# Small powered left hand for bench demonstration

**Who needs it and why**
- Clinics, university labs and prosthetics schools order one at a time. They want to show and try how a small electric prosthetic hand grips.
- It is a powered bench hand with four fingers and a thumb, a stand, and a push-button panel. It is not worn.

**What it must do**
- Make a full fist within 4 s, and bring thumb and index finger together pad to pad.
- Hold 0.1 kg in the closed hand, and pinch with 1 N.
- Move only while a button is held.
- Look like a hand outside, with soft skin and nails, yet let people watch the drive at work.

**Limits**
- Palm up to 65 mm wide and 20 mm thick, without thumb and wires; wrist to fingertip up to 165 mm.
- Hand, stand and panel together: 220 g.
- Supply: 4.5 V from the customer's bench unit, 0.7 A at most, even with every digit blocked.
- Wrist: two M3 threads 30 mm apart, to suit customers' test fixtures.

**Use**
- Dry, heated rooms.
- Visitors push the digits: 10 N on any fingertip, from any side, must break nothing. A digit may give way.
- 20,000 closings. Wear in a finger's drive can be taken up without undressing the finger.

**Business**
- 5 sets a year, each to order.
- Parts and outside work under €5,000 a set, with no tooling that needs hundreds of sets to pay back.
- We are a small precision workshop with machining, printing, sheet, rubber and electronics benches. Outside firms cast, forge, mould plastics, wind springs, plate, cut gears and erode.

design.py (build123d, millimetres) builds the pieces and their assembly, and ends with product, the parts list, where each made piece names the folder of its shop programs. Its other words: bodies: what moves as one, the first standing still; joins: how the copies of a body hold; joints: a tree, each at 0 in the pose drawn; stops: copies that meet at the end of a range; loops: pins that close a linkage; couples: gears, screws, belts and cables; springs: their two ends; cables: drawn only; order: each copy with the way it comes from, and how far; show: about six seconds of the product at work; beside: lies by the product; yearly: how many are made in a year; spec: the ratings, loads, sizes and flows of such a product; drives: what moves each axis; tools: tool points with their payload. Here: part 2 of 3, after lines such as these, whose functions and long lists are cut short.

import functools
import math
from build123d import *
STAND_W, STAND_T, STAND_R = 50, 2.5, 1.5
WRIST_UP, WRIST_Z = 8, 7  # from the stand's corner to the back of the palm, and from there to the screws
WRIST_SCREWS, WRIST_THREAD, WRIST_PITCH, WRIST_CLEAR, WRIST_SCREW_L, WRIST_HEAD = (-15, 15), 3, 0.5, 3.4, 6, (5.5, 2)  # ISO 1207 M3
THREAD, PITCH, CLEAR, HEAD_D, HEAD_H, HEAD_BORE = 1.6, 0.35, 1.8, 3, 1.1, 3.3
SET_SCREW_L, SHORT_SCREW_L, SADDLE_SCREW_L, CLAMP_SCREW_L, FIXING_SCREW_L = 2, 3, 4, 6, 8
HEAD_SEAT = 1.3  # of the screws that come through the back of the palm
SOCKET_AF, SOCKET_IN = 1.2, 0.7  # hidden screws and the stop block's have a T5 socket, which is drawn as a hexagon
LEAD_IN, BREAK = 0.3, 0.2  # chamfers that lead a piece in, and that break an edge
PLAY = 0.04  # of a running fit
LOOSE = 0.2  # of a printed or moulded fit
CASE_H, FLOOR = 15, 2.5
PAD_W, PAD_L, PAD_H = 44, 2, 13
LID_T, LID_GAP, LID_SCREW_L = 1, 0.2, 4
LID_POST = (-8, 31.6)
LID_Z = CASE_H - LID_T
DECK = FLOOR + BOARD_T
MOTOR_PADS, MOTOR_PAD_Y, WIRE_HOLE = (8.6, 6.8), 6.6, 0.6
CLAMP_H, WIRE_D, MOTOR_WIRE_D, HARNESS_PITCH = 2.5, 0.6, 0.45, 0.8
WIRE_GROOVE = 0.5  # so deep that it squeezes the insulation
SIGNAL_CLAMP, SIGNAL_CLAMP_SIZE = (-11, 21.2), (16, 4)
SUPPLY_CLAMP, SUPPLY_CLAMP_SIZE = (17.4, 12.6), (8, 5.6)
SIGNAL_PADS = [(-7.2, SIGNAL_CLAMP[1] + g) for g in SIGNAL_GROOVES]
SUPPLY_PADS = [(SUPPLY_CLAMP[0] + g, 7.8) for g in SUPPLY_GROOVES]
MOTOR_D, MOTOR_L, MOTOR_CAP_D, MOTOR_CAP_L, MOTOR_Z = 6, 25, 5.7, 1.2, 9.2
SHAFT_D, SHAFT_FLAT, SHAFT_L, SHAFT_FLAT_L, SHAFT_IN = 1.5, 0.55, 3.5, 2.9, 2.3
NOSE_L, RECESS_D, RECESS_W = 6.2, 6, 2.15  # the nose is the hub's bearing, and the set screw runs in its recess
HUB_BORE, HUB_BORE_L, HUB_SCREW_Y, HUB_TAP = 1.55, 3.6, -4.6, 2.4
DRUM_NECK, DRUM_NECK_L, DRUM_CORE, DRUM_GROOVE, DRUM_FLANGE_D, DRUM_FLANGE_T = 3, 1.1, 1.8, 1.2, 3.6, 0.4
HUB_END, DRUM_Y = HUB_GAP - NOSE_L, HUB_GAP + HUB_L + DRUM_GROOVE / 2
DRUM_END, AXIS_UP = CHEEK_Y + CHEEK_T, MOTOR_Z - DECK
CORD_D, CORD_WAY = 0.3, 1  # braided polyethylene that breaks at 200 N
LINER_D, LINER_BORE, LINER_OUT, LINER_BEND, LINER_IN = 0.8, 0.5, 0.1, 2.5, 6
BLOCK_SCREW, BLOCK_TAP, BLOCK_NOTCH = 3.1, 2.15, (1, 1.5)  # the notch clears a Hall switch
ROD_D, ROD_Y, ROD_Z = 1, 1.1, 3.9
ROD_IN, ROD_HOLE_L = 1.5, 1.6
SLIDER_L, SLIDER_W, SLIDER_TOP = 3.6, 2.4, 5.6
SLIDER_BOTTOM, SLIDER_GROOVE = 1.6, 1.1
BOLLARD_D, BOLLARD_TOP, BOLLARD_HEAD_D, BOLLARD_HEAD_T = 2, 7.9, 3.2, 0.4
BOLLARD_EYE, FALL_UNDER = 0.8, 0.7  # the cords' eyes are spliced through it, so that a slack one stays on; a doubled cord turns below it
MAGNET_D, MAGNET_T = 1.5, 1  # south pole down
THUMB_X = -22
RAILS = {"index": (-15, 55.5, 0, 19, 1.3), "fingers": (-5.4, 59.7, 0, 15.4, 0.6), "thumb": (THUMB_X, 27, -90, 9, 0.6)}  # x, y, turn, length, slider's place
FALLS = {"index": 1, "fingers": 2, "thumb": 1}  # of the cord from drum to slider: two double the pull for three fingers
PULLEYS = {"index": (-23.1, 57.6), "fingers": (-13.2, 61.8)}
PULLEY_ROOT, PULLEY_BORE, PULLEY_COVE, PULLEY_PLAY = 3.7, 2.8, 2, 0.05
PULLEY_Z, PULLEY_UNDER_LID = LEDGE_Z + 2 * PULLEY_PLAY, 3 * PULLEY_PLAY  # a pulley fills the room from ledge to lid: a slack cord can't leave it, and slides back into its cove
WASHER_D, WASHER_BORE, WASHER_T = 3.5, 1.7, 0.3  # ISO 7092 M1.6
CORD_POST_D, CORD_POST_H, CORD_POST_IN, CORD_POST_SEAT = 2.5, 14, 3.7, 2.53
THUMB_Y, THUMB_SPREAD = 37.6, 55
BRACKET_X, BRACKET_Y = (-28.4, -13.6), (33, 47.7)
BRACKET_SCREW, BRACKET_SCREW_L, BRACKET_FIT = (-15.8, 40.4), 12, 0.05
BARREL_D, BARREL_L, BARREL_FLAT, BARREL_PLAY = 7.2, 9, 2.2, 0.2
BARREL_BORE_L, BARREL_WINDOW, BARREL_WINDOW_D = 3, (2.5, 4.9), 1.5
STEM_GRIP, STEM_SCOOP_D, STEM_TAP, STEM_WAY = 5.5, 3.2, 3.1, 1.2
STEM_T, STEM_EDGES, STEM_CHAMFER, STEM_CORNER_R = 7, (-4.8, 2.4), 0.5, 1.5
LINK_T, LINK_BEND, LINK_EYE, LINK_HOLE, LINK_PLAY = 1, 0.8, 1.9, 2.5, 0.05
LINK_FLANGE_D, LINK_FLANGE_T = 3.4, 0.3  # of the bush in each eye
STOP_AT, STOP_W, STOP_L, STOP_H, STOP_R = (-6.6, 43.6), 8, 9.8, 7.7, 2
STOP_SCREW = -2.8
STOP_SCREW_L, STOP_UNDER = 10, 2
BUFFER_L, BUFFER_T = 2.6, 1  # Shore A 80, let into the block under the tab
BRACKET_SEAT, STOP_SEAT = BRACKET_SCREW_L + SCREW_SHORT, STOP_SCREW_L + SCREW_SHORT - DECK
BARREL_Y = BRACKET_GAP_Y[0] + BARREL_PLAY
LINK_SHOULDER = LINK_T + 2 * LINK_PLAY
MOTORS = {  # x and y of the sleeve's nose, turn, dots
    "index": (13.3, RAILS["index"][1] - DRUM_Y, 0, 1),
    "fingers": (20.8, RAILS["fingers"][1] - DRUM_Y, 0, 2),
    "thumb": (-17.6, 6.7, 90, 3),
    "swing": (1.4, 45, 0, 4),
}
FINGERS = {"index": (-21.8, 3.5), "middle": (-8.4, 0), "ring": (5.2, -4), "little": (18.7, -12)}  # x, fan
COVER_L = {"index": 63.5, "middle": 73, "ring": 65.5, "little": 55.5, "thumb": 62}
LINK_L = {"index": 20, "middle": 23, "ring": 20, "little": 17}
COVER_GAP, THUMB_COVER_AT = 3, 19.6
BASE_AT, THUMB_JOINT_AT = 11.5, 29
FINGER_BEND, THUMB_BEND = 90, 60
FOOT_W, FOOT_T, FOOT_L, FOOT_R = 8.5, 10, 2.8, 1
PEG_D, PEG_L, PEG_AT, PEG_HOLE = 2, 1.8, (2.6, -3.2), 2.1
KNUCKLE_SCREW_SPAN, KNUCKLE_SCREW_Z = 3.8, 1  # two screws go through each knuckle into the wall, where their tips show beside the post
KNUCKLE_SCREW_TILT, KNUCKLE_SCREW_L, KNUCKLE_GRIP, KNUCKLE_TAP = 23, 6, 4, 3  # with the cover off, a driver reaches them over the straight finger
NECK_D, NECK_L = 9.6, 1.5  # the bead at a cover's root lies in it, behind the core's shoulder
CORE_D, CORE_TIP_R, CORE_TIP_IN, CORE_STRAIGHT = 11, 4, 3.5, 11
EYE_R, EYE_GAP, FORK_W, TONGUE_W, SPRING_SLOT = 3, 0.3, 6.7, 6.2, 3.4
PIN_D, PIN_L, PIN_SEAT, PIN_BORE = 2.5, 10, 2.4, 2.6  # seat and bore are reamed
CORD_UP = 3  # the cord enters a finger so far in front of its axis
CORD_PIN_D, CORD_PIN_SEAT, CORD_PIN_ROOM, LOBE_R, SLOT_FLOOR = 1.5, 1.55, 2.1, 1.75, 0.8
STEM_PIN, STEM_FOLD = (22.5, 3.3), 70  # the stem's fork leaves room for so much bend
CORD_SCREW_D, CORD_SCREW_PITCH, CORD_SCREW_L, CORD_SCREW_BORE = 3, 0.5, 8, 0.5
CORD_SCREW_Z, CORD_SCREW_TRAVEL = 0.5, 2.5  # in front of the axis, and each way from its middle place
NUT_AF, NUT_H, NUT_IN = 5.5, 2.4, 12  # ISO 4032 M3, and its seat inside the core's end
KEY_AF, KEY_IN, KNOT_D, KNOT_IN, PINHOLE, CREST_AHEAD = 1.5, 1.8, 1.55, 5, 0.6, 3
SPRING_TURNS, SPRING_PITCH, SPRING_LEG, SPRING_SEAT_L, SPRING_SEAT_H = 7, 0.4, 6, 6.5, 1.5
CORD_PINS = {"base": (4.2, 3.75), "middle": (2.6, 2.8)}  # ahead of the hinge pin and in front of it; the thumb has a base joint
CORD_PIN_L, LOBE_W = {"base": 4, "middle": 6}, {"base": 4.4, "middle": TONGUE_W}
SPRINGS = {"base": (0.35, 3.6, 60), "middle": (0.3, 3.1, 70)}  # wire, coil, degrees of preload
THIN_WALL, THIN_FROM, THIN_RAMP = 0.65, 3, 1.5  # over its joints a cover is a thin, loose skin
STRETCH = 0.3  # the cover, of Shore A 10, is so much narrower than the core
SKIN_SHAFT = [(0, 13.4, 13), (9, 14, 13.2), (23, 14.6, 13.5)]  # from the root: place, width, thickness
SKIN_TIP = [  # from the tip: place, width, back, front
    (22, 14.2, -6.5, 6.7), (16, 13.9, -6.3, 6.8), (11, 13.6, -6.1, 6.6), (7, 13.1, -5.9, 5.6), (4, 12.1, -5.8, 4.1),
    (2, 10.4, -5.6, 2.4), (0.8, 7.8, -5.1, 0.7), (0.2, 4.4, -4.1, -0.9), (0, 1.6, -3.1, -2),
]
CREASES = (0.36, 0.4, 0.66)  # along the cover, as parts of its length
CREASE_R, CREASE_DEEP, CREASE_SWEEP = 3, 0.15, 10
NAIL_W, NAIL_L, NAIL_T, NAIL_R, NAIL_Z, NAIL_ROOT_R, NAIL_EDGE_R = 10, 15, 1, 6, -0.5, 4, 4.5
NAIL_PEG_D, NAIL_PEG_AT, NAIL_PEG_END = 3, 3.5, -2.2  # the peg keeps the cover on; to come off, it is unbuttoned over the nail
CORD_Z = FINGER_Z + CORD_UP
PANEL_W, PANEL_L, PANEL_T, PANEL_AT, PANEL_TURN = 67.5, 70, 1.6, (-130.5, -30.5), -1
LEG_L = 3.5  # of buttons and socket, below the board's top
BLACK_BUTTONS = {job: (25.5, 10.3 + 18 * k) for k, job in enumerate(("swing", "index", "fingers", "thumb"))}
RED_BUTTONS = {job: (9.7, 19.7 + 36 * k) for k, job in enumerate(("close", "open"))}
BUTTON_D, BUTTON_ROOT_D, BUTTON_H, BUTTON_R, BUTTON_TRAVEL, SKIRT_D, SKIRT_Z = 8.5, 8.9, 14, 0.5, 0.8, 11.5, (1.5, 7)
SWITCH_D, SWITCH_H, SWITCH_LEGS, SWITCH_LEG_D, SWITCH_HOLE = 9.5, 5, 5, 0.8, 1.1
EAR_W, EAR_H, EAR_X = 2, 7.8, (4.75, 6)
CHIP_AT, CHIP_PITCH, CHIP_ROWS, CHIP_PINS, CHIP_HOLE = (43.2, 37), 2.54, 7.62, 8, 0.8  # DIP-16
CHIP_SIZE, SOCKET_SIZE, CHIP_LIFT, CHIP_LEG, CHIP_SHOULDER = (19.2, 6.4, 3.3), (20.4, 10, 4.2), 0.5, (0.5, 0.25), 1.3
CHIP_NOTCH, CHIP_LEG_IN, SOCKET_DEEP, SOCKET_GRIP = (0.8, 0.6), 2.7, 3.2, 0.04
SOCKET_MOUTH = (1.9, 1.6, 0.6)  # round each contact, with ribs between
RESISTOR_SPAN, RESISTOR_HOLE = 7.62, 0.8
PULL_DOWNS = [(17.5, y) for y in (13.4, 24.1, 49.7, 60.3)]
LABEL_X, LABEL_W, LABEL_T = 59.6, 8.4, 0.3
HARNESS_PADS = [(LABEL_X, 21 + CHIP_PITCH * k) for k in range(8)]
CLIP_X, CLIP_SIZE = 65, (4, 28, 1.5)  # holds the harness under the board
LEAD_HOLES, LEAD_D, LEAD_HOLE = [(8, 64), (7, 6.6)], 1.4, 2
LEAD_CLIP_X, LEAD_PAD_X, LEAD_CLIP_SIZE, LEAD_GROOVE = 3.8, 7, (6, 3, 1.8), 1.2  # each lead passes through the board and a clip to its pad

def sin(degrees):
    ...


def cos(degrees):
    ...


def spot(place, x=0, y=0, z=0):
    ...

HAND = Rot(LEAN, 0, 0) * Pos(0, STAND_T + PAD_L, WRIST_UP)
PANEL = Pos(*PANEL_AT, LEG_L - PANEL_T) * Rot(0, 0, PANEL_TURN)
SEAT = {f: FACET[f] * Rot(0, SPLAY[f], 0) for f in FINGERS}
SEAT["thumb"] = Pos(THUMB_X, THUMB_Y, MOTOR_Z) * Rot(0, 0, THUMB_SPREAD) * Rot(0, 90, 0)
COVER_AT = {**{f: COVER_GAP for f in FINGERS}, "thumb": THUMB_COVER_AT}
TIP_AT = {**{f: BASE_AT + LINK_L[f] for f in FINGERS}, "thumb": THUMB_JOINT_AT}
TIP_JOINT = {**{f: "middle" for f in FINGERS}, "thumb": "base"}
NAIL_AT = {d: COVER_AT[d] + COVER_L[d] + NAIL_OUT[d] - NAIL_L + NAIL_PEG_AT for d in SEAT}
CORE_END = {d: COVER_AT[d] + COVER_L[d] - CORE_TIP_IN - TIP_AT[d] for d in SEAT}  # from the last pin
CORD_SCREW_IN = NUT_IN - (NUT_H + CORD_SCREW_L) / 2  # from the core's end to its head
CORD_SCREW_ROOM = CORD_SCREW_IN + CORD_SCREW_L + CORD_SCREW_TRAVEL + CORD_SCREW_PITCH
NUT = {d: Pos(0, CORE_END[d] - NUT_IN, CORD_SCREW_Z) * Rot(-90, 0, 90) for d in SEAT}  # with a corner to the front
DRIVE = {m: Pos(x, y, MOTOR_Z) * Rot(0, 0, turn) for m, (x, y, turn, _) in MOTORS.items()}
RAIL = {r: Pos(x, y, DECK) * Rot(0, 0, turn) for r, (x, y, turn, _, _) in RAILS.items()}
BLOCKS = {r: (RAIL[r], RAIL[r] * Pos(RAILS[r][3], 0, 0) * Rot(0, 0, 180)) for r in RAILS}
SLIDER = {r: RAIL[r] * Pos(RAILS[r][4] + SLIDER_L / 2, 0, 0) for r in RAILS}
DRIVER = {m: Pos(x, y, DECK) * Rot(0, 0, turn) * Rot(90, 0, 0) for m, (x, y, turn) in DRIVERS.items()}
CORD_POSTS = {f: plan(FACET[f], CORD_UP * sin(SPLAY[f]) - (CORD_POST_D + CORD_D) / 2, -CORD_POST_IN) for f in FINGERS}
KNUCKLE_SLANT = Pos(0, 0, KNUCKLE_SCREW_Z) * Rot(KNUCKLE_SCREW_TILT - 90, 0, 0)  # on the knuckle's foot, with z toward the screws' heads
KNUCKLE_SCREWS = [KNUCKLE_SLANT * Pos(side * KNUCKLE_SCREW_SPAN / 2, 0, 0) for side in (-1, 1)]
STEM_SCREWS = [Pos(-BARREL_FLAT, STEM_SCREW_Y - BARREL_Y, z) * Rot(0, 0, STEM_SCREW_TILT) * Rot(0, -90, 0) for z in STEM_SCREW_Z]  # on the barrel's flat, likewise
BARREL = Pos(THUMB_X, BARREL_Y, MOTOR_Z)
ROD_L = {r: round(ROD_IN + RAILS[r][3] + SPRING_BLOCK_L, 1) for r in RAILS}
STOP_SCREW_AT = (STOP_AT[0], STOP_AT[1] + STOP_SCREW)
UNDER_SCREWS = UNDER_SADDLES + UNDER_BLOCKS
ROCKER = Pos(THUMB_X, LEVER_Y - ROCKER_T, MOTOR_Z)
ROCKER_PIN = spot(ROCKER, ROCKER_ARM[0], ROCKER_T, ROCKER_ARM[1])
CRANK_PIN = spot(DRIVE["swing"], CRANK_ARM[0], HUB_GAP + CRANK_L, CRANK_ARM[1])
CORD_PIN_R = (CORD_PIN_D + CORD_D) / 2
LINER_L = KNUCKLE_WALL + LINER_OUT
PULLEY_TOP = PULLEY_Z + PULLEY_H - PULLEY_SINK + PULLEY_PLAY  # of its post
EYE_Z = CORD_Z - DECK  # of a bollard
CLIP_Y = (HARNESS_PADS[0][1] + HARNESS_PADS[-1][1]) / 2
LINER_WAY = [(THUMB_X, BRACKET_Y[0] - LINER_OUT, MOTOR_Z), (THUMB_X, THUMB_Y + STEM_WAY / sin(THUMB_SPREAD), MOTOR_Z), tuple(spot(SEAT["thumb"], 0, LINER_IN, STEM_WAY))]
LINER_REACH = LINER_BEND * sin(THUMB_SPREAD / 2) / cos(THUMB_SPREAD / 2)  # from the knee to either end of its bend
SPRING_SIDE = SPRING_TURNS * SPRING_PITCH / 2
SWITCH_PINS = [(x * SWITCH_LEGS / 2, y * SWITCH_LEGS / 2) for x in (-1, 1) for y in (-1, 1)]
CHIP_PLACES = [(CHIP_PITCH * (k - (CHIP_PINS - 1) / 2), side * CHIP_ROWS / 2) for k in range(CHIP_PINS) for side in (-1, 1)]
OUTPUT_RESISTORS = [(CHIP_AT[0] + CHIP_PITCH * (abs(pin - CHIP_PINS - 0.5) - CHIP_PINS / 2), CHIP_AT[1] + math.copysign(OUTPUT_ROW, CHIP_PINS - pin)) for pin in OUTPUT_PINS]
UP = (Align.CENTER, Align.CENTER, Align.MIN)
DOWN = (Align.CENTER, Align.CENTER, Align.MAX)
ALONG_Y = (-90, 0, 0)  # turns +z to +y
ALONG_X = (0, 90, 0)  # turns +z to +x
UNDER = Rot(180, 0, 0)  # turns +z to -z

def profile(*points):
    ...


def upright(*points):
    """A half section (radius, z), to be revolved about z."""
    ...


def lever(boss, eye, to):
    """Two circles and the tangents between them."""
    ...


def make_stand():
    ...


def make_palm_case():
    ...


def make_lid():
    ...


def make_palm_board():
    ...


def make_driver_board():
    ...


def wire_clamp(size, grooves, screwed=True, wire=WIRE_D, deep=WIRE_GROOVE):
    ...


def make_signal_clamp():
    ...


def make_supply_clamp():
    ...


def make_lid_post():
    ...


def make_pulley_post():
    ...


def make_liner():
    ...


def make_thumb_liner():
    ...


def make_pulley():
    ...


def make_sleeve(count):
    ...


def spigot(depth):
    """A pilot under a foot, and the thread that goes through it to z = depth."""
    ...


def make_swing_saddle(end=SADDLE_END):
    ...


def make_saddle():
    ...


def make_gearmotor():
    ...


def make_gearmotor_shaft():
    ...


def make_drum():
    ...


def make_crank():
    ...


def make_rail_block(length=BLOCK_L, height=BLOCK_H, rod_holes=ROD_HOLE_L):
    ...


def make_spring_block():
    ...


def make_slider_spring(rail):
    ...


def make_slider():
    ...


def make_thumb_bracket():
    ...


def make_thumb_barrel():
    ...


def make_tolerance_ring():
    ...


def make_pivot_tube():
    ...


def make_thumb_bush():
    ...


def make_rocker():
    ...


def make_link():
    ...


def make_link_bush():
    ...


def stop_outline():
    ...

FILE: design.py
def make_stop_buffer():
    with BuildPart() as buffer:
        with BuildSketch():
            add(stop_outline())
            with Locations((0, STOP_L / 2)):
                Rectangle(STOP_W, BUFFER_L, align=(Align.CENTER, Align.MAX), mode=Mode.INTERSECT)
        extrude(amount=BUFFER_T)
    return buffer.part


def make_stop_block():
    pilot, tapped = spigot(BLOCK_TAP)
    with BuildPart() as block:
        extrude(stop_outline(), STOP_H)
        with Locations((0, STOP_L / 2, STOP_H)):
            Box(STOP_W, BUFFER_L, BUFFER_T, align=(Align.CENTER, Align.MAX, Align.MAX), mode=Mode.SUBTRACT)
        with Locations((0, STOP_SCREW, STOP_H)):
            CounterBoreHole(CLEAR / 2, HEAD_BORE / 2, STOP_H - STOP_SEAT)
        with Locations((0, STOP_UNDER, 0)):
            add(pilot)
            add(tapped, mode=Mode.SUBTRACT)
    return block.part


# Digits: +y runs to the tip, +z to the palm side, and the pins lie along x


def joint_side(way):
    """Seen along the pin: all that lies beyond a link's eye, its straight shoulder behind and its bevel in front."""
    far = CORE_D
    with BuildSketch() as sketch:
        Polygon(*[(0, 0), (0, -far), (way * far, -far), (way * far, far), (-way * far, far)][::way], align=None)
        Circle(EYE_R, mode=Mode.SUBTRACT)
    return Plane.YZ * sketch.sketch


def bent(point, angle):
    """Where a point (y, z) of a link lies when its joint is bent."""
    y, z = point
    return y * cos(angle) - z * sin(angle), y * sin(angle) + z * cos(angle)


def spring_seat(joint, way):
    """The pocket on whose floor a spring's leg bears."""
    wire, coil, _ = SPRINGS[joint]
    with BuildPart() as pocket:
        with Locations((0, way * SPRING_SEAT_L / 2, -(coil + wire) / 2)):
            Box(SPRING_SLOT, SPRING_SEAT_L, SPRING_SEAT_H, align=UP)
    return pocket.part


def cord_slot(start, end, floor=SLOT_FLOOR):
    with BuildPart() as slot:
        with Locations((0, (start + end) / 2, floor)):
            Box(CORD_WAY, end - start, CORE_D, align=UP)
    return slot.part


@functools.cache
def fork_cut(joint, bend=FINGER_BEND):
    """What is cut from the outer end of a link, about the pin."""
    with BuildPart() as cut:
        extrude(joint_side(1), CORE_D, both=True)
        Cylinder(EYE_R + EYE_GAP, FORK_W, rotation=ALONG_X)
        extrude(Plane.YZ * lever(EYE_R, LOBE_R + EYE_GAP, bent(CORD_PINS[joint], bend)), (LOBE_W[joint] + FORK_W - TONGUE_W) / 2, both=True)
        Cylinder(PIN_SEAT / 2, 2 * CORE_D, rotation=ALONG_X)
        with Locations((PIN_L / 2 - LEAD_IN, 0, 0)):
            Cone(PIN_SEAT / 2, PIN_SEAT / 2 + 3 * LEAD_IN, 3 * LEAD_IN, rotation=ALONG_X, align=UP)
        add(spring_seat(joint, -1))
    return cut.part


@functools.cache
def tongue_cut(joint):
    """What is cut from the inner end of a link, about the pin. It leaves a lobe for the cord's pin."""
    y, z = CORD_PINS[joint]
    with BuildPart() as cut:
        extrude(joint_side(-1), CORE_D, both=True)
        extrude(Plane.YZ * lever(EYE_R - EYE_GAP, LOBE_R, (y, z)), LOBE_W[joint] / 2, both=True, mode=Mode.SUBTRACT)
        Cylinder(EYE_R + EYE_GAP, SPRING_SLOT, rotation=ALONG_X)
        with Locations(*[(side * (TONGUE_W + CORE_D) / 2, 0, 0) for side in (-1, 1)]):
            Cylinder(EYE_R + EYE_GAP, CORE_D, rotation=ALONG_X)
        Cylinder(PIN_BORE / 2, CORE_D, rotation=ALONG_X)
        with Locations((0, y, z)):
            Cylinder(CORD_PIN_SEAT / 2, CORE_D, rotation=ALONG_X)
            with Locations((-LOBE_W[joint] / 2, 0, 0)):
                Cylinder(CORD_PIN_ROOM / 2, CORE_D, rotation=ALONG_X, align=DOWN)
            with Locations((LOBE_W[joint] / 2 - BREAK, 0, 0)):
                Cone(CORD_PIN_SEAT / 2, (CORD_PIN_SEAT + CORE_D) / 2, CORE_D / 2, rotation=ALONG_X, align=UP)
        add(spring_seat(joint, 1))
        add(cord_slot(-EYE_R, y + LOBE_R))
    return cut.part


def root_section(start, cover, joint):
    """Half section of the round end of a knuckle or stem: the neck for the cover's bead, and the shoulder beyond it."""
    neck, r, shoulder = NECK_D / 2, CORE_D / 2, cover + NECK_L
    return profile((0, start), (neck, start), (neck, shoulder), (r, shoulder), (r, joint + EYE_R), (0, joint + EYE_R))


def stem_scoop():
    """A screw's hole from z = 0 up, and from its seat on the room for its head and a driver."""
    with BuildPart() as scoop:
        with Locations((0, 0, STEM_GRIP)):
            Cylinder(STEM_SCOOP_D / 2, CORE_D, align=UP)
        fillet(scoop.edges().filter_by(GeomType.CIRCLE).sort_by(Axis.Z)[0], BREAK)
        Cylinder(CLEAR / 2, 2 * STEM_GRIP)
    return scoop.part


def make_knuckle():
    (x, z), r = PEG_AT, PEG_D / 2
    with BuildPart() as knuckle:
        with BuildSketch(Plane.XZ):
            RectangleRounded(FOOT_W, FOOT_T, FOOT_R)
        extrude(amount=-FOOT_L)
        revolve(root_section(FOOT_L, COVER_GAP, BASE_AT), Axis.Y)
        revolve(Pos(x, 0, z) * profile((0, 0), (0, -PEG_L), (r - LEAD_IN, -PEG_L), (r, LEAD_IN - PEG_L), (r, 0)), Axis((x, 0, z), (0, 1, 0)))
        add(Pos(0, BASE_AT, 0) * fork_cut("base"), mode=Mode.SUBTRACT)
        add(cord_slot(0, BASE_AT, CORD_UP - CORD_WAY / 2), mode=Mode.SUBTRACT)
        with Locations(*KNUCKLE_SCREWS):
            Cylinder(CLEAR / 2, 2 * KNUCKLE_GRIP, mode=Mode.SUBTRACT)
        with BuildSketch(Plane(KNUCKLE_SLANT).offset(KNUCKLE_GRIP)), Locations((0, HEAD_BORE / 2)):
            RectangleRounded(KNUCKLE_SCREW_SPAN + HEAD_BORE, CORE_D, HEAD_BORE / 2, align=(Align.CENTER, Align.MAX))
        extrude(amount=CORE_D, mode=Mode.SUBTRACT)  # an open pocket for both heads
    return knuckle.part


def make_first_link(length):
    with BuildPart() as link:
        with Locations((0, length / 2, 0)):
            Cylinder(CORE_D / 2, length + 2 * EYE_R + 1, rotation=ALONG_Y)
        add(tongue_cut("base"), mode=Mode.SUBTRACT)
        add(Pos(0, length, 0) * fork_cut("middle"), mode=Mode.SUBTRACT)
        add(cord_slot(0, length), mode=Mode.SUBTRACT)
    return link.part


def core_section(digit, start, less=0):
    """Half section of a digit's core from start to its round end, measured from the last pin."""
    end, r, tip = CORE_END[digit], (CORE_D - less) / 2, CORE_TIP_R - less / 2
    with BuildSketch() as sketch:
        with BuildLine():
            Polyline((0, end - less / 2), (0, start), (r, start), (r, CORE_STRAIGHT), (tip, end - CORE_TIP_R))
            RadiusArc((tip, end - CORE_TIP_R), (0, end - less / 2), -tip)
        make_face()
    return sketch.sketch


def crest(digit):
    """Where the cord, level with the underside of the tip's pin, bends down to its screw."""
    y, z = CORD_PINS[TIP_JOINT[digit]]
    return y + CREST_AHEAD, z - CORD_PIN_R


def make_tip_link(digit):
    (y, z), start, bore = crest(digit), CORD_PINS[TIP_JOINT[digit]][0], CORE_END[digit] - CORD_SCREW_ROOM
    with BuildPart() as link:
        revolve(core_section(digit, -EYE_R - 0.5), Axis.Y)
        add(tongue_cut(TIP_JOINT[digit]), mode=Mode.SUBTRACT)
        with BuildSketch(Plane.YZ):
            Polygon((start, SLOT_FLOOR), (start + LOBE_R, SLOT_FLOOR), (y, z - CORD_D / 2), (bore + CORD_WAY, CORD_SCREW_Z - CORD_WAY / 2), (bore + CORD_WAY, CORE_D), (start, CORE_D), align=None)
        extrude(amount=CORD_WAY / 2, both=True, mode=Mode.SUBTRACT)
        with Locations((0, bore, CORD_SCREW_Z)):
            Cylinder((CORD_SCREW_D + LOOSE) / 2, CORD_SCREW_ROOM, rotation=ALONG_Y, align=UP, mode=Mode.SUBTRACT)
        with BuildSketch(Plane(NUT[digit])):
            RegularPolygon((NUT_AF + LOOSE) / 2, 6, major_radius=False)
            Rectangle(CORE_D, NUT_AF + LOOSE, align=(Align.MAX, Align.CENTER))
        extrude(amount=NUT_H + LOOSE, mode=Mode.SUBTRACT)  # the nut drops in from the front
        with Locations((0, NAIL_AT[digit] - TIP_AT[digit], NAIL_PEG_END + LOOSE)):
            Cylinder((NAIL_PEG_D + LOOSE) / 2, CORE_D, align=DOWN, mode=Mode.SUBTRACT)
    return link.part


def make_cord_screw():
    with BuildPart() as screw:
        Cylinder(CORD_SCREW_D / 2, CORD_SCREW_L, align=DOWN)
        chamfer(screw.edges().filter_by(GeomType.CIRCLE), LEAD_IN)
        CounterBoreHole(CORD_SCREW_BORE / 2, KNOT_D / 2, KNOT_IN)
        chamfer(screw.faces().sort_by(Axis.Z)[0].inner_wires()[0].edges(), LEAD_IN)
        with BuildSketch():
            RegularPolygon(KEY_AF / 2, 6, major_radius=False)
        extrude(amount=-KEY_IN, mode=Mode.SUBTRACT)
    return screw.part


def liner_bed():
    """A nose on the stem that reaches into the barrel's window and carries the liner all through its bend."""
    centre, r = Vector(THUMB_X - LINER_BEND, LINER_WAY[1][1] - LINER_REACH), LINER_BEND - LINER_D / 2
    end = centre + Vector(cos(THUMB_SPREAD), sin(THUMB_SPREAD)) * r
    with BuildSketch() as sketch:
        with BuildLine():
            CenterArc(centre, r, 0, THUMB_SPREAD)
            Polyline(end, end + Vector(-sin(THUMB_SPREAD), cos(THUMB_SPREAD)) * r, centre, centre + (r, 0))
        make_face()
    return sketch.sketch


def make_thumb_stem():
    hand = SEAT["thumb"].inverse()
    face, round_at = THUMB_X - BARREL_FLAT, THUMB_COVER_AT - LOOSE
    with BuildPart() as stem:
        with Locations((0, -STEM_T, STEM_EDGES[0])):
            Box(STEM_T, round_at + STEM_T, STEM_EDGES[1] - STEM_EDGES[0], align=(Align.CENTER, Align.MIN, Align.MIN))
        chamfer(stem.edges().filter_by(Axis.Y), STEM_CHAMFER)
        revolve(root_section(round_at, THUMB_COVER_AT, THUMB_JOINT_AT), Axis.Y)
        add(Pos(0, THUMB_JOINT_AT, 0) * fork_cut("base", STEM_FOLD), mode=Mode.SUBTRACT)
        far, heel = 2 * CORE_D, BARREL_Y + LOOSE / 2
        root = profile((face, heel), (face - far, heel), (face - far, BARREL_Y - far), (face + far, BARREL_Y - far), (face + far, BARREL_Y + far), (face, BARREL_Y + far))
        extrude(hand * Pos(0, 0, MOTOR_Z) * root, STEM_T, both=True, mode=Mode.SUBTRACT)
        fillet(stem.edges().filter_by(Axis.X).sort_by_distance((0, 0, STEM_T))[0], STEM_CORNER_R)
        with Locations(*[hand * BARREL * screw for screw in STEM_SCREWS]):
            add(stem_scoop(), mode=Mode.SUBTRACT)
        add(cord_slot(0, THUMB_JOINT_AT, STEM_WAY - LINER_D / 2), mode=Mode.SUBTRACT)
        extrude(hand * Pos(0, 0, MOTOR_Z) * liner_bed(), CORD_WAY / 2, both=True)
        with Locations((0, *STEM_PIN)):
            Cylinder(CORD_PIN_SEAT / 2, CORE_D, rotation=ALONG_X, mode=Mode.SUBTRACT)
    return stem.part


def make_return_spring(joint="base"):
    wire, coil, _ = SPRINGS[joint]
    with BuildPart() as spring:
        Cylinder((coil + wire) / 2, 2 * SPRING_SIDE + wire + 0.02, rotation=ALONG_X)
        Cylinder((coil - wire) / 2, CORE_D, rotation=ALONG_X, mode=Mode.SUBTRACT)
        for side in (-1, 1):
            with Locations((side * SPRING_SIDE, side * SPRING_LEG / 2, -coil / 2)):
                Cylinder(wire / 2 - 0.005, SPRING_LEG, rotation=ALONG_Y)
    return spring.part


def nail_outline(more=0):
    with BuildSketch() as sketch:
        with Locations((0, NAIL_L / 2 - NAIL_PEG_AT)):
            Rectangle(NAIL_W + 2 * more, NAIL_L + 2 * more)
        fillet(sketch.vertices().group_by(Axis.Y)[0], NAIL_ROOT_R + more)
        fillet(sketch.vertices().group_by(Axis.Y)[-1], NAIL_EDGE_R + more)
    return Pos(0, 0, NAIL_Z - NAIL_R / 2) * sketch.sketch


def make_nail():
    with BuildPart() as nail:
        extrude(nail_outline(), -NAIL_R)
        with Locations((0, 0, NAIL_Z)):
            Cylinder(NAIL_R, 2 * NAIL_L, rotation=ALONG_Y, mode=Mode.INTERSECT)
            Cylinder(NAIL_R - NAIL_T, 2 * NAIL_L, rotation=ALONG_Y, mode=Mode.SUBTRACT)
        with Locations((0, 0, NAIL_PEG_END)):
            Cylinder(NAIL_PEG_D / 2, NAIL_PEG_END - NAIL_Z + NAIL_R - NAIL_T / 2, align=DOWN)
    return nail.part


@functools.cache
def nail_bed():
    with BuildPart() as bed:
        extrude(nail_outline(LOOSE / 2), -NAIL_R)
        with Locations((0, 0, NAIL_Z)):
            Cylinder(NAIL_R - NAIL_T, 2 * NAIL_L, rotation=ALONG_Y, mode=Mode.SUBTRACT)
    return bed.part


@functools.cache
def crease():
    """A shallow fold across the front of a cover."""
    with BuildPart() as fold:
        with BuildSketch(Plane.YZ.rotated((0, -30, 0))), Locations((0, CREASE_SWEEP + CREASE_R)):
            Circle(CREASE_R)
        revolve(axis=Axis.Y, revolution_arc=60)
    return fold.part


def even(rows, count=28):
    """Sections at even steps along the outline, on curves that pass through the given rows without overshooting them."""
    steps = [math.hypot(b[0] - a[0], (b[1] - a[1]) / 2) for a, b in zip(rows, rows[1:])]
    rates = [[(v - u) / h for u, v in zip(a, b)] for a, b, h in zip(rows, rows[1:], steps)]
    slopes = [rates[0], *([2 * p * q / (p + q) if p * q > 0 else 0 for p, q in zip(a, b)] for a, b in zip(rates, rates[1:])), rates[-1]]
    for i in range(count):
        s, k = i * sum(steps) / (count - 1), 0
        while k < len(steps) - 1 and s > steps[k]:
            s, k = s - steps[k], k + 1
        t, h = s / steps[k], steps[k]
        yield [(1 + 2 * t) * (1 - t) ** 2 * a + t * (1 - t) ** 2 * h * p + t * t * (3 - 2 * t) * b + t * t * (t - 1) * h * q for a, b, p, q in zip(rows[k], rows[k + 1], slopes[k], slopes[k + 1])]


def skin_rows(digit):
    return [(y, w, -t / 2, t / 2) for y, w, t in SKIN_SHAFT] + [(COVER_L[digit] - y, *row) for y, *row in SKIN_TIP]


@functools.cache
def skin(digit):
    """The outside of a cover, from its root at y = 0, with creases and nail bed."""
    length = COVER_L[digit]
    with BuildPart() as solid:
        for y, width, back, front in even(skin_rows(digit)):
            with BuildSketch(Plane.XZ.offset(-y)), Locations((0, (back + front) / 2)):
                Ellipse(width / 2, (front - back) / 2)
        loft()
        for part in CREASES:
            add(Pos(0, length * part, SKIN_SHAFT[-1][2] / 2 - CREASE_DEEP - CREASE_SWEEP) * crease(), mode=Mode.SUBTRACT)
        add(Pos(0, NAIL_AT[digit] - COVER_AT[digit], 0) * nail_bed(), mode=Mode.SUBTRACT)
    return solid.part


@functools.cache
def cover_room(digit):
    """The inside of a cover: the bead, a seat on the root's shoulder, a wide room over the joints, a stretch fit on the tip, and the pinhole to the cord's screw."""
    last, bore = TIP_AT[digit] - COVER_AT[digit], CORE_D - STRETCH
    end = last + CORE_STRAIGHT
    wide = [(y, width - 2 * THIN_WALL, back + THIN_WALL, front - THIN_WALL) for y, width, back, front in even(skin_rows(digit), 56) if THIN_FROM + THIN_RAMP < y < end - THIN_RAMP]
    start, finish = [(y, bore - LOOSE, (LOOSE - bore) / 2, (bore - LOOSE) / 2) for y in (THIN_FROM, end)]
    with BuildPart() as room:
        for y, width, back, front in (start, *wide[:-1:3], wide[-1], finish):
            with BuildSketch(Plane.XZ.offset(-y)), Locations((0, (back + front) / 2)):
                Ellipse(width / 2, (front - back) / 2)
        loft(ruled=True)
        revolve(Pos(0, last, 0) * core_section(digit, NECK_L - last, STRETCH), Axis.Y)
        Cylinder(NECK_D / 2, 2 * NECK_L, rotation=ALONG_Y)
        with Locations((0, COVER_L[digit], CORD_SCREW_Z)):
            Cylinder(PINHOLE / 2, CORE_TIP_IN + CORE_TIP_R, rotation=ALONG_Y, align=DOWN)
    return room.part


def make_cover(digit):
    with BuildPart() as cover:
        add(skin(digit))
        add(cover_room(digit), mode=Mode.SUBTRACT)
        with Locations((0, NAIL_AT[digit] - COVER_AT[digit], 0)):
            Cylinder(NAIL_PEG_D / 2, CORE_D, align=DOWN, mode=Mode.SUBTRACT)
    return cover.part


# Button board


def make_button_board():
    with BuildPart() as board:
        Box(PANEL_W, PANEL_L, PANEL_T, align=Align.MIN)
        with Locations(*BLACK_BUTTONS.values(), *RED_BUTTONS.values()), Locations(*SWITCH_PINS):
            Hole(SWITCH_HOLE / 2)
        with Locations(CHIP_AT), Locations(*CHIP_PLACES):
            Hole(CHIP_HOLE / 2)
        with Locations(*PULL_DOWNS, *OUTPUT_RESISTORS), GridLocations(0, RESISTOR_SPAN, 1, 2):
            Hole(RESISTOR_HOLE / 2)
        for places, d in ((HARNESS_PADS, WIRE_HOLE), (LEAD_HOLES, LEAD_HOLE)):
            with Locations(*places):
                Hole(d / 2)
    return board.part


def make_label():
    with BuildPart() as label:
        Box(LABEL_W, PANEL_L, LABEL_T, align=(Align.CENTER, Align.MIN, Align.MIN))
    return label.part


def make_harness_clip():
    width, length, height = CLIP_SIZE
    return wire_clamp((length, width, height), [y - CLIP_Y for _, y in HARNESS_PADS], screwed=False)


def make_lead_clip():
    return wire_clamp(LEAD_CLIP_SIZE, [0], screwed=False, wire=LEAD_D, deep=LEAD_GROOVE)


def make_switch():
    with BuildPart() as switch:
        Cylinder(SWITCH_D / 2, SWITCH_H, align=UP)
        Box(2 * EAR_X[1], EAR_W, SKIRT_Z[0], align=UP)
        with Locations(*[(side * sum(EAR_X) / 2, 0, 0) for side in (-1, 1)]):
            Box(EAR_X[1] - EAR_X[0], EAR_W, EAR_H, align=UP)
        with Locations(*SWITCH_PINS):
            Cylinder(SWITCH_LEG_D / 2, LEG_L, align=DOWN)
    return switch.part


def make_button():
    r, (low, high) = BUTTON_D / 2, SKIRT_Z
    room, roof = (SWITCH_D + LOOSE) / 2, SWITCH_H + BUTTON_TRAVEL
    with BuildPart() as button:
        revolve(upright((0, roof), (room, roof), (room, low), (SKIRT_D / 2, low), (SKIRT_D / 2, high), (BUTTON_ROOT_D / 2, high), (r, BUTTON_H), (0, BUTTON_H)))
        fillet(button.edges().filter_by(GeomType.CIRCLE).sort_by(Axis.Z)[-1], BUTTON_R)
        with Locations(*[(side * (EAR_X[0] + (EAR_W - LOOSE) / 2), 0, 0) for side in (-1, 1)]):
            Box(EAR_W, EAR_W + LOOSE, EAR_H, align=UP, mode=Mode.SUBTRACT)
    return button.part

def make_chip_socket():
    length, width, height = SOCKET_SIZE
    with BuildPart() as socket:
        Box(length, width, height, align=UP)
        with Locations((0, 0, height)):
            Box(length, width / 2, height / 3, align=DOWN, mode=Mode.SUBTRACT)
            with Locations(*CHIP_PLACES):
                Box(CHIP_LEG[0], CHIP_LEG[1] - SOCKET_GRIP, SOCKET_DEEP, align=DOWN, mode=Mode.SUBTRACT)
                Box(*SOCKET_MOUTH, align=DOWN, mode=Mode.SUBTRACT)
        with Locations(*CHIP_PLACES):
            Cylinder(CHIP_LEG[0] / 2, LEG_L, align=DOWN)
    return socket.part


def make_chip():
    length, width, height = CHIP_SIZE
    with BuildPart() as chip:
        with Locations((0, 0, CHIP_LIFT)):
            Box(length, width, height, align=UP)
        chamfer(chip.edges().group_by(Axis.Z)[-1], LEAD_IN)
        with Locations((length / 2, 0, CHIP_LIFT + height)):
            Hole(*CHIP_NOTCH)  # the notch at pin 1
        with BuildSketch(Plane.XY.offset(CHIP_LIFT + height / 2)), Locations(*[(x, 0) for x, y in CHIP_PLACES if y > 0]):
            Rectangle(CHIP_SHOULDER, CHIP_ROWS + CHIP_LEG[1])
        extrude(amount=CHIP_LEG[1])
        with Locations(*CHIP_PLACES):
            Box(CHIP_SHOULDER, CHIP_LEG[1], CHIP_LIFT + height / 2, align=UP)
            Box(*CHIP_LEG, CHIP_LEG_IN, align=DOWN)
    return chip.part


# Standard parts


def make_cheese_screw(length, d=THREAD, head=HEAD_D, high=HEAD_H):
    with BuildPart() as screw:
        Cylinder(head / 2, high, align=UP)
        fillet(screw.edges().group_by(Axis.Z)[-1], high / 5)
        with Locations((0, 0, high)):
            Box(head, d / 4, 0.4 * high, align=DOWN, mode=Mode.SUBTRACT)
        Cylinder(d / 2, length, align=DOWN)
        chamfer(screw.edges().group_by(Axis.Z)[0], d / 8)
    return screw.part


def make_socket_screw(length, head=0):
    """ISO 4762, or without a head ISO 4026."""
    top, key = (THREAD, 1.5) if head else (0, 0.7)
    with BuildPart() as screw:
        Cylinder(THREAD / 2, length, align=DOWN)
        chamfer(screw.edges().group_by(Axis.Z)[0], THREAD / 8)
        if head:
            Cylinder(head / 2, top, align=UP)
            chamfer(screw.edges().group_by(Axis.Z)[-1], 0.15)
        with BuildSketch(Plane.XY.offset(top)):
            RegularPolygon(key / 2, 6, major_radius=False)
        extrude(amount=-THREAD / 2, mode=Mode.SUBTRACT)
    return screw.part


def make_hidden_screw(length):
    with BuildPart() as screw:
        Cylinder(HEAD_D / 2, HEAD_H, align=UP)
        fillet(screw.edges().group_by(Axis.Z)[-1], HEAD_H / 5)
        with BuildSketch(Plane.XY.offset(HEAD_H)):
            RegularPolygon(SOCKET_AF / 2, 6, major_radius=False)
        extrude(amount=-SOCKET_IN, mode=Mode.SUBTRACT)
        Cylinder(THREAD / 2, length, align=DOWN)
        chamfer(screw.edges().group_by(Axis.Z)[0], THREAD / 8)
    return screw.part


def make_nut():
    corner = NUT_AF / 2 / cos(30)
    with BuildPart() as nut:
        with BuildSketch():
            RegularPolygon(corner, 6)
        extrude(amount=NUT_H)
        revolve(upright((0, 0), (NUT_AF / 2 - PLAY, 0), (corner + PLAY, LEAD_IN), (corner + PLAY, NUT_H - LEAD_IN), (NUT_AF / 2 - PLAY, NUT_H), (0, NUT_H)), mode=Mode.INTERSECT)
        Hole(CORD_SCREW_D / 2)
    return nut.part


def make_washer():
    with BuildPart() as washer:
        Cylinder(WASHER_D / 2, WASHER_T, align=UP)
        Hole(WASHER_BORE / 2)
    return washer.part


def make_dowel(d, length):
    with BuildPart() as dowel:
        Cylinder(d / 2, length, align=UP)
        chamfer(dowel.edges().filter_by(GeomType.CIRCLE), d / 10)
    return dowel.part


if __name__ == "__main__":
    screw = {length: make_cheese_screw(length) for length in (SHORT_SCREW_L, FIXING_SCREW_L, CLAMP_SCREW_L, BRACKET_SCREW_L)}
    saddle_screw, knuckle_screw = make_hidden_screw(SADDLE_SCREW_L), make_hidden_screw(KNUCKLE_SCREW_L)
    set_screw, wrist_screw = make_socket_screw(SET_SCREW_L), make_cheese_screw(WRIST_SCREW_L, WRIST_THREAD, *WRIST_HEAD)
    gearmotor, shaft, saddle, drum, driver = make_gearmotor(), make_gearmotor_shaft(), make_saddle(), make_drum(), make_driver_board()
    block, spring_block, slider, magnet = make_rail_block(), make_spring_block(), make_slider(), make_dowel(MAGNET_D, MAGNET_T)
    rod = {r: make_dowel(ROD_D, ROD_L[r]) for r in RAILS}
    rod_at = lambda r: [HAND * RAIL[r] * Pos(-ROD_IN, y, ROD_Z) * Rot(*ALONG_X) for y in (-ROD_Y, ROD_Y)]
    spring_at = lambda r: HAND * SLIDER[r] * Pos(SLIDER_L / 2, ROD_Y, ROD_Z) * Rot(*ALONG_X)
    pulley, pulley_post, washer = make_pulley(), make_pulley_post(), make_washer()
    cord_post, liner, link_bush = make_dowel(CORD_POST_D, CORD_POST_H), make_liner(), make_link_bush()
    knuckle, pin, spring, nail = make_knuckle(), make_dowel(PIN_D, PIN_L), make_return_spring(), make_nail()
    first_link, tip_spring, cord_screw, nut = make_first_link(LINK_L["index"]), make_return_spring("middle"), make_cord_screw(), make_nut()
    cord_pin = {joint: make_dowel(CORD_PIN_D, length) for joint, length in CORD_PIN_L.items()}
    across = lambda joint, at: Pos(-CORD_PIN_L[joint] / 2, *at) * Rot(*ALONG_X)
    switch, button, lead_clip = make_switch(), make_button(), make_lead_clip()
    base = {f: HAND * SEAT[f] * Pos(0, BASE_AT, 0) for f in FINGERS}
    tip = {d: HAND * SEAT[d] * Pos(0, TIP_AT[d], 0) for d in SEAT}
    root = {d: HAND * SEAT[d] * Pos(0, COVER_AT[d], 0) for d in SEAT}
    hinges = [*base.values(), *tip.values()]
    link_pins = [HAND * Pos(at) * Rot(*ALONG_Y) for at in (ROCKER_PIN, CRANK_PIN)]
    on_panel = lambda x, y: PANEL * Pos(x, y, PANEL_T)
    assembly = Compound(children=[
        Location() * make_stand(),  # Stand-1
        HAND * make_palm_case(),  # Palm case-1
        *[HAND * Pos(x, -PAD_L - STAND_T, WRIST_Z) * Rot(90, 0, 0) * wrist_screw for x in WRIST_SCREWS],  # Wrist screw
        HAND * Pos(0, 0, LID_Z) * make_lid(),  # Lid-1
        HAND * Pos(*LID_POST) * make_lid_post(),  # Lid post-1
        HAND * Pos(*LID_POST, CASE_H) * make_socket_screw(LID_SCREW_L, HEAD_D),  # Lid screw-1
        HAND * Pos(0, 0, FLOOR) * make_palm_board(),  # Palm board-1
        *[HAND * DRIVER[m] * driver for m in MOTORS],  # Driver board
        *[HAND * Pos(*at, HEAD_SEAT) * UNDER * saddle_screw for at in UNDER_SCREWS],  # Saddle screw
        HAND * Pos(*SIGNAL_CLAMP, DECK) * Rot(0, 0, 90) * make_signal_clamp(),  # Signal clamp-1
        HAND * Pos(*SUPPLY_CLAMP, DECK) * make_supply_clamp(),  # Supply clamp-1
        *[HAND * Pos(*at, DECK + CLAMP_H) * Rot(0, 0, 60) * screw[CLAMP_SCREW_L] for at in (SIGNAL_CLAMP, SUPPLY_CLAMP)],  # Clamp screw
        HAND * DRIVE["index"] * make_sleeve(1),  # Index sleeve-1
        HAND * DRIVE["fingers"] * make_sleeve(2),  # Fingers sleeve-1
        HAND * DRIVE["thumb"] * make_sleeve(3),  # Thumb sleeve-1
        HAND * DRIVE["swing"] * make_sleeve(4),  # Swing sleeve-1
        *[HAND * DRIVE[m] * Pos(0, 0, -AXIS_UP) * saddle for m in RAILS],  # Saddle
        HAND * DRIVE["swing"] * Pos(0, 0, -AXIS_UP) * make_swing_saddle(),  # Swing saddle-1
        *[HAND * DRIVE[m] * gearmotor for m in ("index", "fingers")],  # Finger gearmotor
        *[HAND * DRIVE[m] * shaft for m in ("index", "fingers")],  # Finger gearmotor shaft
        *[HAND * DRIVE[m] * gearmotor for m in ("thumb", "swing")],  # Thumb gearmotor
        *[HAND * DRIVE[m] * shaft for m in ("thumb", "swing")],  # Thumb gearmotor shaft
        *[HAND * DRIVE[m] * drum for m in RAILS],  # Drum
        HAND * DRIVE["swing"] * make_crank(),  # Crank-1
        *[HAND * DRIVE[m] * Pos(SHAFT_FLAT + SET_SCREW_L, HUB_SCREW_Y, 0) * Rot(*ALONG_X) * set_screw for m in MOTORS],  # Set screw
        *[HAND * BLOCKS[r][0] * block for r in RAILS],  # Rail block
        *[HAND * BLOCKS[r][1] * spring_block for r in RAILS],  # Spring block
        spring_at("index") * make_slider_spring("index"),  # Index slider spring-1
        spring_at("fingers") * make_slider_spring("fingers"),  # Fingers slider spring-1
        spring_at("thumb") * make_slider_spring("thumb"),  # Thumb slider spring-1
        *[place * rod["index"] for place in rod_at("index")],  # Index rod
        *[place * rod["fingers"] for place in rod_at("fingers")],  # Fingers rod
        *[place * rod["thumb"] for place in rod_at("thumb")],  # Thumb rod
        *[HAND * SLIDER[r] * slider for r in RAILS],  # Slider
        *[HAND * SLIDER[r] * Pos(0, 0, SLIDER_BOTTOM) * magnet for r in RAILS],  # Magnet
        *[HAND * Pos(*at) * pulley_post for at in PULLEYS.values()],  # Pulley post
        *[HAND * Pos(*at, PULLEY_Z) * pulley for at in PULLEYS.values()],  # Pulley
        *[HAND * Pos(*at, PULLEY_TOP) * washer for at in PULLEYS.values()],  # Washer
        *[HAND * Pos(*at, PULLEY_TOP + WASHER_T) * Rot(0, 0, 40) * screw[SHORT_SCREW_L] for at in PULLEYS.values()],  # Short screw
        *[HAND * Pos(*at) * cord_post for at in CORD_POSTS.values()],  # Cord post
        *[HAND * SEAT[f] * Pos(0, -LINER_L, CORD_UP) * liner for f in FINGERS],  # Liner
        HAND * make_thumb_liner(),  # Thumb liner-1
        HAND * Pos(*STOP_AT, DECK) * make_stop_block(),  # Stop block-1
        HAND * Pos(*STOP_AT, DECK + STOP_H - BUFFER_T) * make_stop_buffer(),  # Stop buffer-1
        HAND * Pos(*STOP_SCREW_AT, DECK + STOP_SEAT) * make_hidden_screw(STOP_SCREW_L),  # Stop screw-1
        HAND * make_thumb_bracket(),  # Thumb bracket-1
        HAND * Pos(*BRACKET_SCREW, BRACKET_SEAT) * Rot(0, 0, 20) * screw[BRACKET_SCREW_L],  # Bracket screw-1
        HAND * Pos(THUMB_X, BRACKET_Y[0] + BRACKET_FIT, MOTOR_Z) * Rot(*ALONG_Y) * make_pivot_tube(),  # Pivot tube-1
        HAND * Pos(THUMB_X, BRACKET_Y[1] - BRACKET_FIT, MOTOR_Z) * Rot(90, 0, 0) * make_thumb_bush(),  # Thumb bush-1
        HAND * BARREL * make_thumb_barrel(),  # Thumb barrel-1
        HAND * BARREL * Pos(0, BARREL_L - BARREL_BORE_L, 0) * Rot(*ALONG_Y) * make_tolerance_ring(),  # Tolerance ring-1
        HAND * ROCKER * make_rocker(),  # Rocker-1
        HAND * Pos(ROCKER_PIN) * Pos(0, LINK_PLAY, 0) * make_link(),  # Link-1
        *[place * link_bush for place in link_pins],  # Link bush
        *[place * Pos(0, 0, LINK_SHOULDER + LINK_FLANGE_T) * screw[SHORT_SCREW_L] for place in link_pins],  # Short screw
        HAND * SEAT["thumb"] * make_thumb_stem(),  # Thumb stem-1
        *[HAND * SEAT[f] * knuckle for f in FINGERS],  # Knuckle
        *[HAND * SEAT[f] * place * Pos(0, 0, KNUCKLE_GRIP) * knuckle_screw for f in FINGERS for place in KNUCKLE_SCREWS],  # Knuckle screw
        *[place * across("base", CORD_PINS["base"]) * cord_pin["base"] for place in (*base.values(), tip["thumb"])],  # Short cord pin
        *[tip[f] * across("middle", CORD_PINS["middle"]) * cord_pin["middle"] for f in FINGERS],  # Cord pin
        HAND * SEAT["thumb"] * across("middle", STEM_PIN) * cord_pin["middle"],  # Cord pin-5
        *[tip[d] * Pos(0, CORE_END[d] - CORD_SCREW_IN, CORD_SCREW_Z) * Rot(*ALONG_Y) * cord_screw for d in SEAT],  # Cord screw
        *[tip[d] * NUT[d] * nut for d in SEAT],  # Cord nut
        *[HAND * BARREL * place * Pos(0, 0, STEM_GRIP) * screw[FIXING_SCREW_L] for place in STEM_SCREWS],  # Fixing screw
        *[place * Pos(-PIN_L / 2, 0, 0) * Rot(*ALONG_X) * pin for place in hinges],  # Hinge pin
        *[place * spring for place in (*base.values(), tip["thumb"])],  # Return spring
        *[tip[f] * tip_spring for f in FINGERS],  # Tip spring
        *[base[f] * first_link for f in ("index", "ring")],  # First link
        base["middle"] * make_first_link(LINK_L["middle"]),  # Long first link-1
        base["little"] * make_first_link(LINK_L["little"]),  # Short first link-1
        tip["index"] * make_tip_link("index"),  # Index tip-1
        tip["middle"] * make_tip_link("middle"),  # Middle tip-1
        tip["ring"] * make_tip_link("ring"),  # Ring tip-1
        tip["little"] * make_tip_link("little"),  # Little tip-1
        tip["thumb"] * make_tip_link("thumb"),  # Thumb tip-1
        root["index"] * make_cover("index"),  # Index cover-1
        root["middle"] * make_cover("middle"),  # Middle cover-1
        root["ring"] * make_cover("ring"),  # Ring cover-1
        root["little"] * make_cover("little"),  # Little cover-1
        root["thumb"] * make_cover("thumb"),  # Thumb cover-1
        *[HAND * SEAT[d] * Pos(0, NAIL_AT[d], 0) * nail for d in SEAT],  # Nail
        PANEL * make_button_board(),  # Button board-1
        on_panel(LABEL_X, 0) * make_label(),  # Label-1
        PANEL * Pos(CLIP_X, CLIP_Y) * Rot(0, 0, 90) * UNDER * make_harness_clip(),  # Harness clip-1
        *[PANEL * Pos(x + LEAD_CLIP_X, y) * Rot(0, 0, 90) * UNDER * lead_clip for x, y in LEAD_HOLES],  # Lead clip
        *[on_panel(*at) * switch for at in BLACK_BUTTONS.values()],  # Black switch
        *[on_panel(*at) * button for at in BLACK_BUTTONS.values()],  # Black button
        *[on_panel(*at) * switch for at in RED_BUTTONS.values()],  # Red switch
        *[on_panel(*at) * button for at in RED_BUTTONS.values()],  # Red button
        on_panel(*CHIP_AT) * make_chip_socket(),  # Chip socket-1
        on_panel(*CHIP_AT) * Pos(0, 0, SOCKET_SIZE[2]) * make_chip(),  # Buffer chip-1
    ])


# Cords and wires


def way(place, *direction):
    return list((spot(place, *direction) - place.position).normalized())


def node(body, point, direction, place=HAND):
    return [body, list(spot(place, *point)), way(place, *direction)]


def wrap(centre, radius, z, come, go):
    """A cord's way round a pulley or post, from one heading to another."""
    side, steps = math.copysign(90, go - come), math.ceil(abs(go - come) / 60)
    headings = [come + (go - come) * k / steps for k in range(steps + 1)]
    return [node("palm", (centre.X + radius * cos(h - side), centre.Y + radius * sin(h - side), z), (cos(h), sin(h), 0)) for h in headings]


def digit_cord(digit):
    """From the digit's root, under its steel pins, over the crest in its tip and through the hollow screw to the knot."""
    place, ahead, tip = HAND * SEAT[digit], (0, 1, 0), HAND * SEAT[digit] * Pos(0, TIP_AT[digit], 0)
    if digit == "thumb":
        nodes = [node("thumb stem", (0, y, z), ahead, place) for y, z in ((LINER_IN, STEM_WAY), (STEM_PIN[0], STEM_PIN[1] - CORD_PIN_R))]
    else:
        y, z = CORD_PINS["base"]
        nodes = [node("palm", (0, 0, CORD_UP), ahead, place), node(f"{digit} link", (0, BASE_AT + y, z - CORD_PIN_R), ahead, place)]
    (y, z), head = crest(digit), CORE_END[digit] - CORD_SCREW_IN
    return nodes + [node(f"{digit} tip", (0, *at), ahead, tip) for at in ((y - CREST_AHEAD, z), (y, z), (head - CORD_SCREW_L, CORD_SCREW_Z), (head - KNOT_IN, CORD_SCREW_Z))]


def round_pins(*points):
    """The length of a taut cord from the first point to the last, which pins at the others keep from bowing out."""
    spans, r = [Vector(b) - Vector(a) for a, b in zip(points, points[1:])], CORD_PIN_R
    if len(spans) == 1:
        return spans[0].length
    turns = [math.atan2(a.cross(b).Z, a.dot(b)) for a, b in zip(spans, spans[1:])]
    for end in (0, -1):
        turns[end] += math.asin(r / spans[end].length)
    if min(turns) < 0:
        free = turns.index(min(turns)) + 1
        return round_pins(*points[:free], *points[free + 1:])
    return sum(math.sqrt(spans[end].length ** 2 - r * r) for end in (0, -1)) + sum(span.length for span in spans[1:-1]) + r * sum(turns)


def cord_in(digit, base, middle=0):
    """The cord's length inside a bent digit, as far as the crest in its tip."""
    in_tip = (CORD_PINS[TIP_JOINT[digit]], crest(digit))
    if digit == "thumb":
        return round_pins((LINER_IN - THUMB_JOINT_AT, STEM_WAY), (STEM_PIN[0] - THUMB_JOINT_AT, STEM_PIN[1]), *[bent(at, base) for at in in_tip])
    in_link = [CORD_PINS["base"], *[(LINK_L[digit] + y, z) for y, z in (bent(at, middle) for at in in_tip)]]
    return round_pins((-BASE_AT, CORD_UP), *[bent(at, base) for at in in_link])


def on_bollard(rail, x, y, heading, up=0):
    r = (BOLLARD_D + CORD_D) / 2
    return node(f"{rail} slider", (x * r, y * r, EYE_Z + up), (cos(heading), sin(heading), 0), HAND * SLIDER[rail])


def finger_cord(finger, rail, up=0, by=()):
    """From its eye, spliced through the slider's bollard, round the pulley, past the posts on its way, and round its own post into the finger."""
    pulley, posts = Vector(PULLEYS[rail]), [Vector(CORD_POSTS[f]) for f in (*by, finger)]
    big, small, span = (PULLEY_ROOT + CORD_D) / 2, (CORD_POST_D + CORD_D) / 2, posts[0] - pulley
    slant = lambda way: math.degrees(math.atan2(way.Y, way.X))
    headings = [slant(span) - math.degrees(math.asin((big + small) / span.length)), *[slant(b - a) for a, b in zip(posts, posts[1:])], 90 + FINGERS[finger][1]]
    nodes = [on_bollard(rail, -1, 0, 180, up), *wrap(pulley, big, CORD_Z + up, 180, headings[0])]
    for post, come, go in zip(posts, headings, headings[1:]):
        nodes += wrap(post, small, CORD_Z + up * (post is not posts[-1]), come, go)
    return nodes + digit_cord(finger)


DRUM_R = (DRUM_CORE + CORD_D) / 2
WINDS = {"index": 1, "fingers": 1, "thumb": -1}  # the way that each drum turns to pull: 1 is anticlockwise, seen on the shaft's end, as the crank turns to swing the thumb in


def drum_cord(rail):
    """From the drum's eye, half round the drum, to the slider's bollard; a second fall leads back to an eye round the little finger's post."""
    side, bodies, drive = WINDS[rail], (f"{rail} shaft", "palm", "palm"), HAND * DRIVE[rail]
    nodes = [node(body, (side * DRUM_R * sin(a), DRUM_Y, -DRUM_R * cos(a)), (side * cos(a), 0, sin(a)), drive) for body, a in zip(bodies, (0, 90, 180))]
    if FALLS[rail] == 1:
        return nodes + [on_bollard(rail, 1, 0, 180)]
    nodes += [on_bollard(rail, -sin(a), -cos(a), 180 - a, -FALL_UNDER) for a in (0, 90, 180)]
    return nodes + wrap(Vector(CORD_POSTS["little"]), (CORD_POST_D + CORD_D) / 2, CORD_Z - FALL_UNDER, 0, 300)


def thumb_cord():
    """Along the swing axis and through the liner, so that swinging leaves its length alone."""
    mouth, knee, _ = map(Vector, LINER_WAY)
    out = Vector(-sin(THUMB_SPREAD), cos(THUMB_SPREAD))
    return [on_bollard("thumb", -1, 0, 180), node("palm", mouth, (0, 1, 0)), node("thumb stem", knee - (0, LINER_REACH), (0, 1, 0)),
            node("thumb stem", knee + out * LINER_REACH, out), *digit_cord("thumb")]


cords = [*[drum_cord(r) for r in RAILS], finger_cord("index", "index"), finger_cord("middle", "fingers"),
         finger_cord("ring", "fingers", CORD_D, ["middle"]), finger_cord("little", "fingers", -CORD_D, ["middle"]), thumb_cord()]


def wire(d, colour, start, points, end):
    """A lead through points in the world, with its headings at both ends."""
    headings = [start, *[(b - a).normalized() + (c - b).normalized() for a, b, c in zip(points, points[1:], points[2:])], end]
    return {"d": d, "finish": COLOURS[colour], "through": [["palm", list(p), list(Vector(h).normalized())] for p, h in zip(points, headings)]}


def in_hand(*points):
    return [spot(HAND, *p) for p in points]


def motor_leads(motor):
    """A red and a blue lead from the motor's end cap to the back of its driver, whose first output is plus for closing. It takes the red lead where a shaft closes clockwise, else the blue."""
    leads = []
    for colour, side, pad, points in zip(("blue", "red")[::WINDS.get(motor, 1)], (-1, 1), MOTOR_PADS, LEAD_WAYS[motor]):
        points = [spot(HAND * DRIVE[motor], side * 0.6, -NOSE_L - MOTOR_L, -side), *in_hand(*points), spot(HAND * DRIVER[motor], pad, MOTOR_PAD_Y, -MOTOR_WIRE_D / 2)]
        leads.append(wire(MOTOR_WIRE_D, colour, way(HAND * DRIVE[motor], 0, -1, 0), points, points[-1] - points[-2]))
    return leads


def harness_wire(k, colour):
    """From its pad on the palm board, under a clamp, out at the wrist, over the lid and under the button board."""
    x, low, high = HARNESS_PITCH * (k - (len(HARNESS) - 1) / 2), DECK + WIRE_GROOVE / 2, LID_Z - WIRE_D
    if k < len(SIGNAL_PADS):
        j = len(SIGNAL_PADS) - 1 - k
        (pad, y), start = SIGNAL_PADS[j], (-1, 0, 0)
        edge = SIGNAL_CLAMP[0] - SIGNAL_CLAMP_SIZE[1] / 2
        inside = [(pad, y, low), (edge + 1, y, low), (edge, y, low), (edge - 2.8 - 0.6 * j, y - 2, 7), (-13 - 0.7 * j, 11 - 0.2 * j, 12.4 + 0.15 * j), (-6 - 0.55 * j, 7.8 - 0.55 * j, high)]
    else:
        j = k - len(SIGNAL_PADS)
        (pad, y), start = SUPPLY_PADS[j], (0, 1, 0)
        edge = SUPPLY_CLAMP[1] + SUPPLY_CLAMP_SIZE[1] / 2
        inside = [(pad, y, low), (pad, edge - 1, low), (pad, edge, low), (pad - 1.5, edge + 3, 7), (9.5 + 2 * j, 16 - j, 12), (x + 2, 9, high)]
    turn = [(x, 2.5, high), (x, 0.8, high), (x - 0.3, -1.6, 15.8)]
    pad, y = HARNESS_PADS[k - 1]
    if k:
        t = (k - 1) / (len(HARNESS) - 2)
        arch = in_hand((-10.5 + 5 * t, 1.5 + 6 * t, 18.5 + 2.5 * t), (-21 + 4 * t, 8 + 6 * t, 20 + 3 * t), (-30 + 2 * t, 8.5 + 3 * t, 21 + 2.5 * t))
        fall = [Vector(-44, -7.5 + 3.5 * t + k % 2, 15 + 2 * t), spot(PANEL, PANEL_W + 9, 24 + 0.5 * (y - 21), 2.5)]
    else:
        arch = in_hand((-12, 0.3, 17.5), (-24, 0.7, 19))
        fall = [Vector(-32, -10, 14), Vector(-41.5, -8, 3), Vector(-50, -8, 1), spot(PANEL, PANEL_W + 5, y - 6, -1.4)]
    below = [spot(PANEL, at, y, -WIRE_GROOVE / 2) for at in (PANEL_W + 1, PANEL_W, CLIP_X, pad)]
    return wire(WIRE_D, colour, way(HAND, *start), in_hand(*inside, *turn) + arch + fall + below, way(PANEL, -1, 0, 0))


def supply_lead(colour, x, y):
    """From its pad under the button board, through a clip, up through a plain hole and away to the supply."""
    below = [(LEAD_PAD_X, -LEAD_GROOVE / 2), (LEAD_CLIP_X - LEAD_CLIP_SIZE[1] / 2, -LEAD_GROOVE / 2), (LEAD_HOLE / 2, -LEAD_D / 2), (0, LEAD_D / 4), (0, PANEL_T)]
    return wire(LEAD_D, colour, way(PANEL, -1, 0, 0), [*[spot(PANEL, x + along, y, z) for along, z in below], *map(Vector, SUPPLY_WAYS[colour])], (-1, 0, 0))


COLOURS = {"red": "#c8202a plastic", "green": "#14603c plastic", "blue": "#3a5fb8 plastic", "black": "black plastic"}
HARNESS = {"CLOSE": "red", "SEL1": "green", "SEL2": "green", "SEL3": "green", "SEL4": "green", "OPEN": "red", "V+": "red", "GND": "green"}
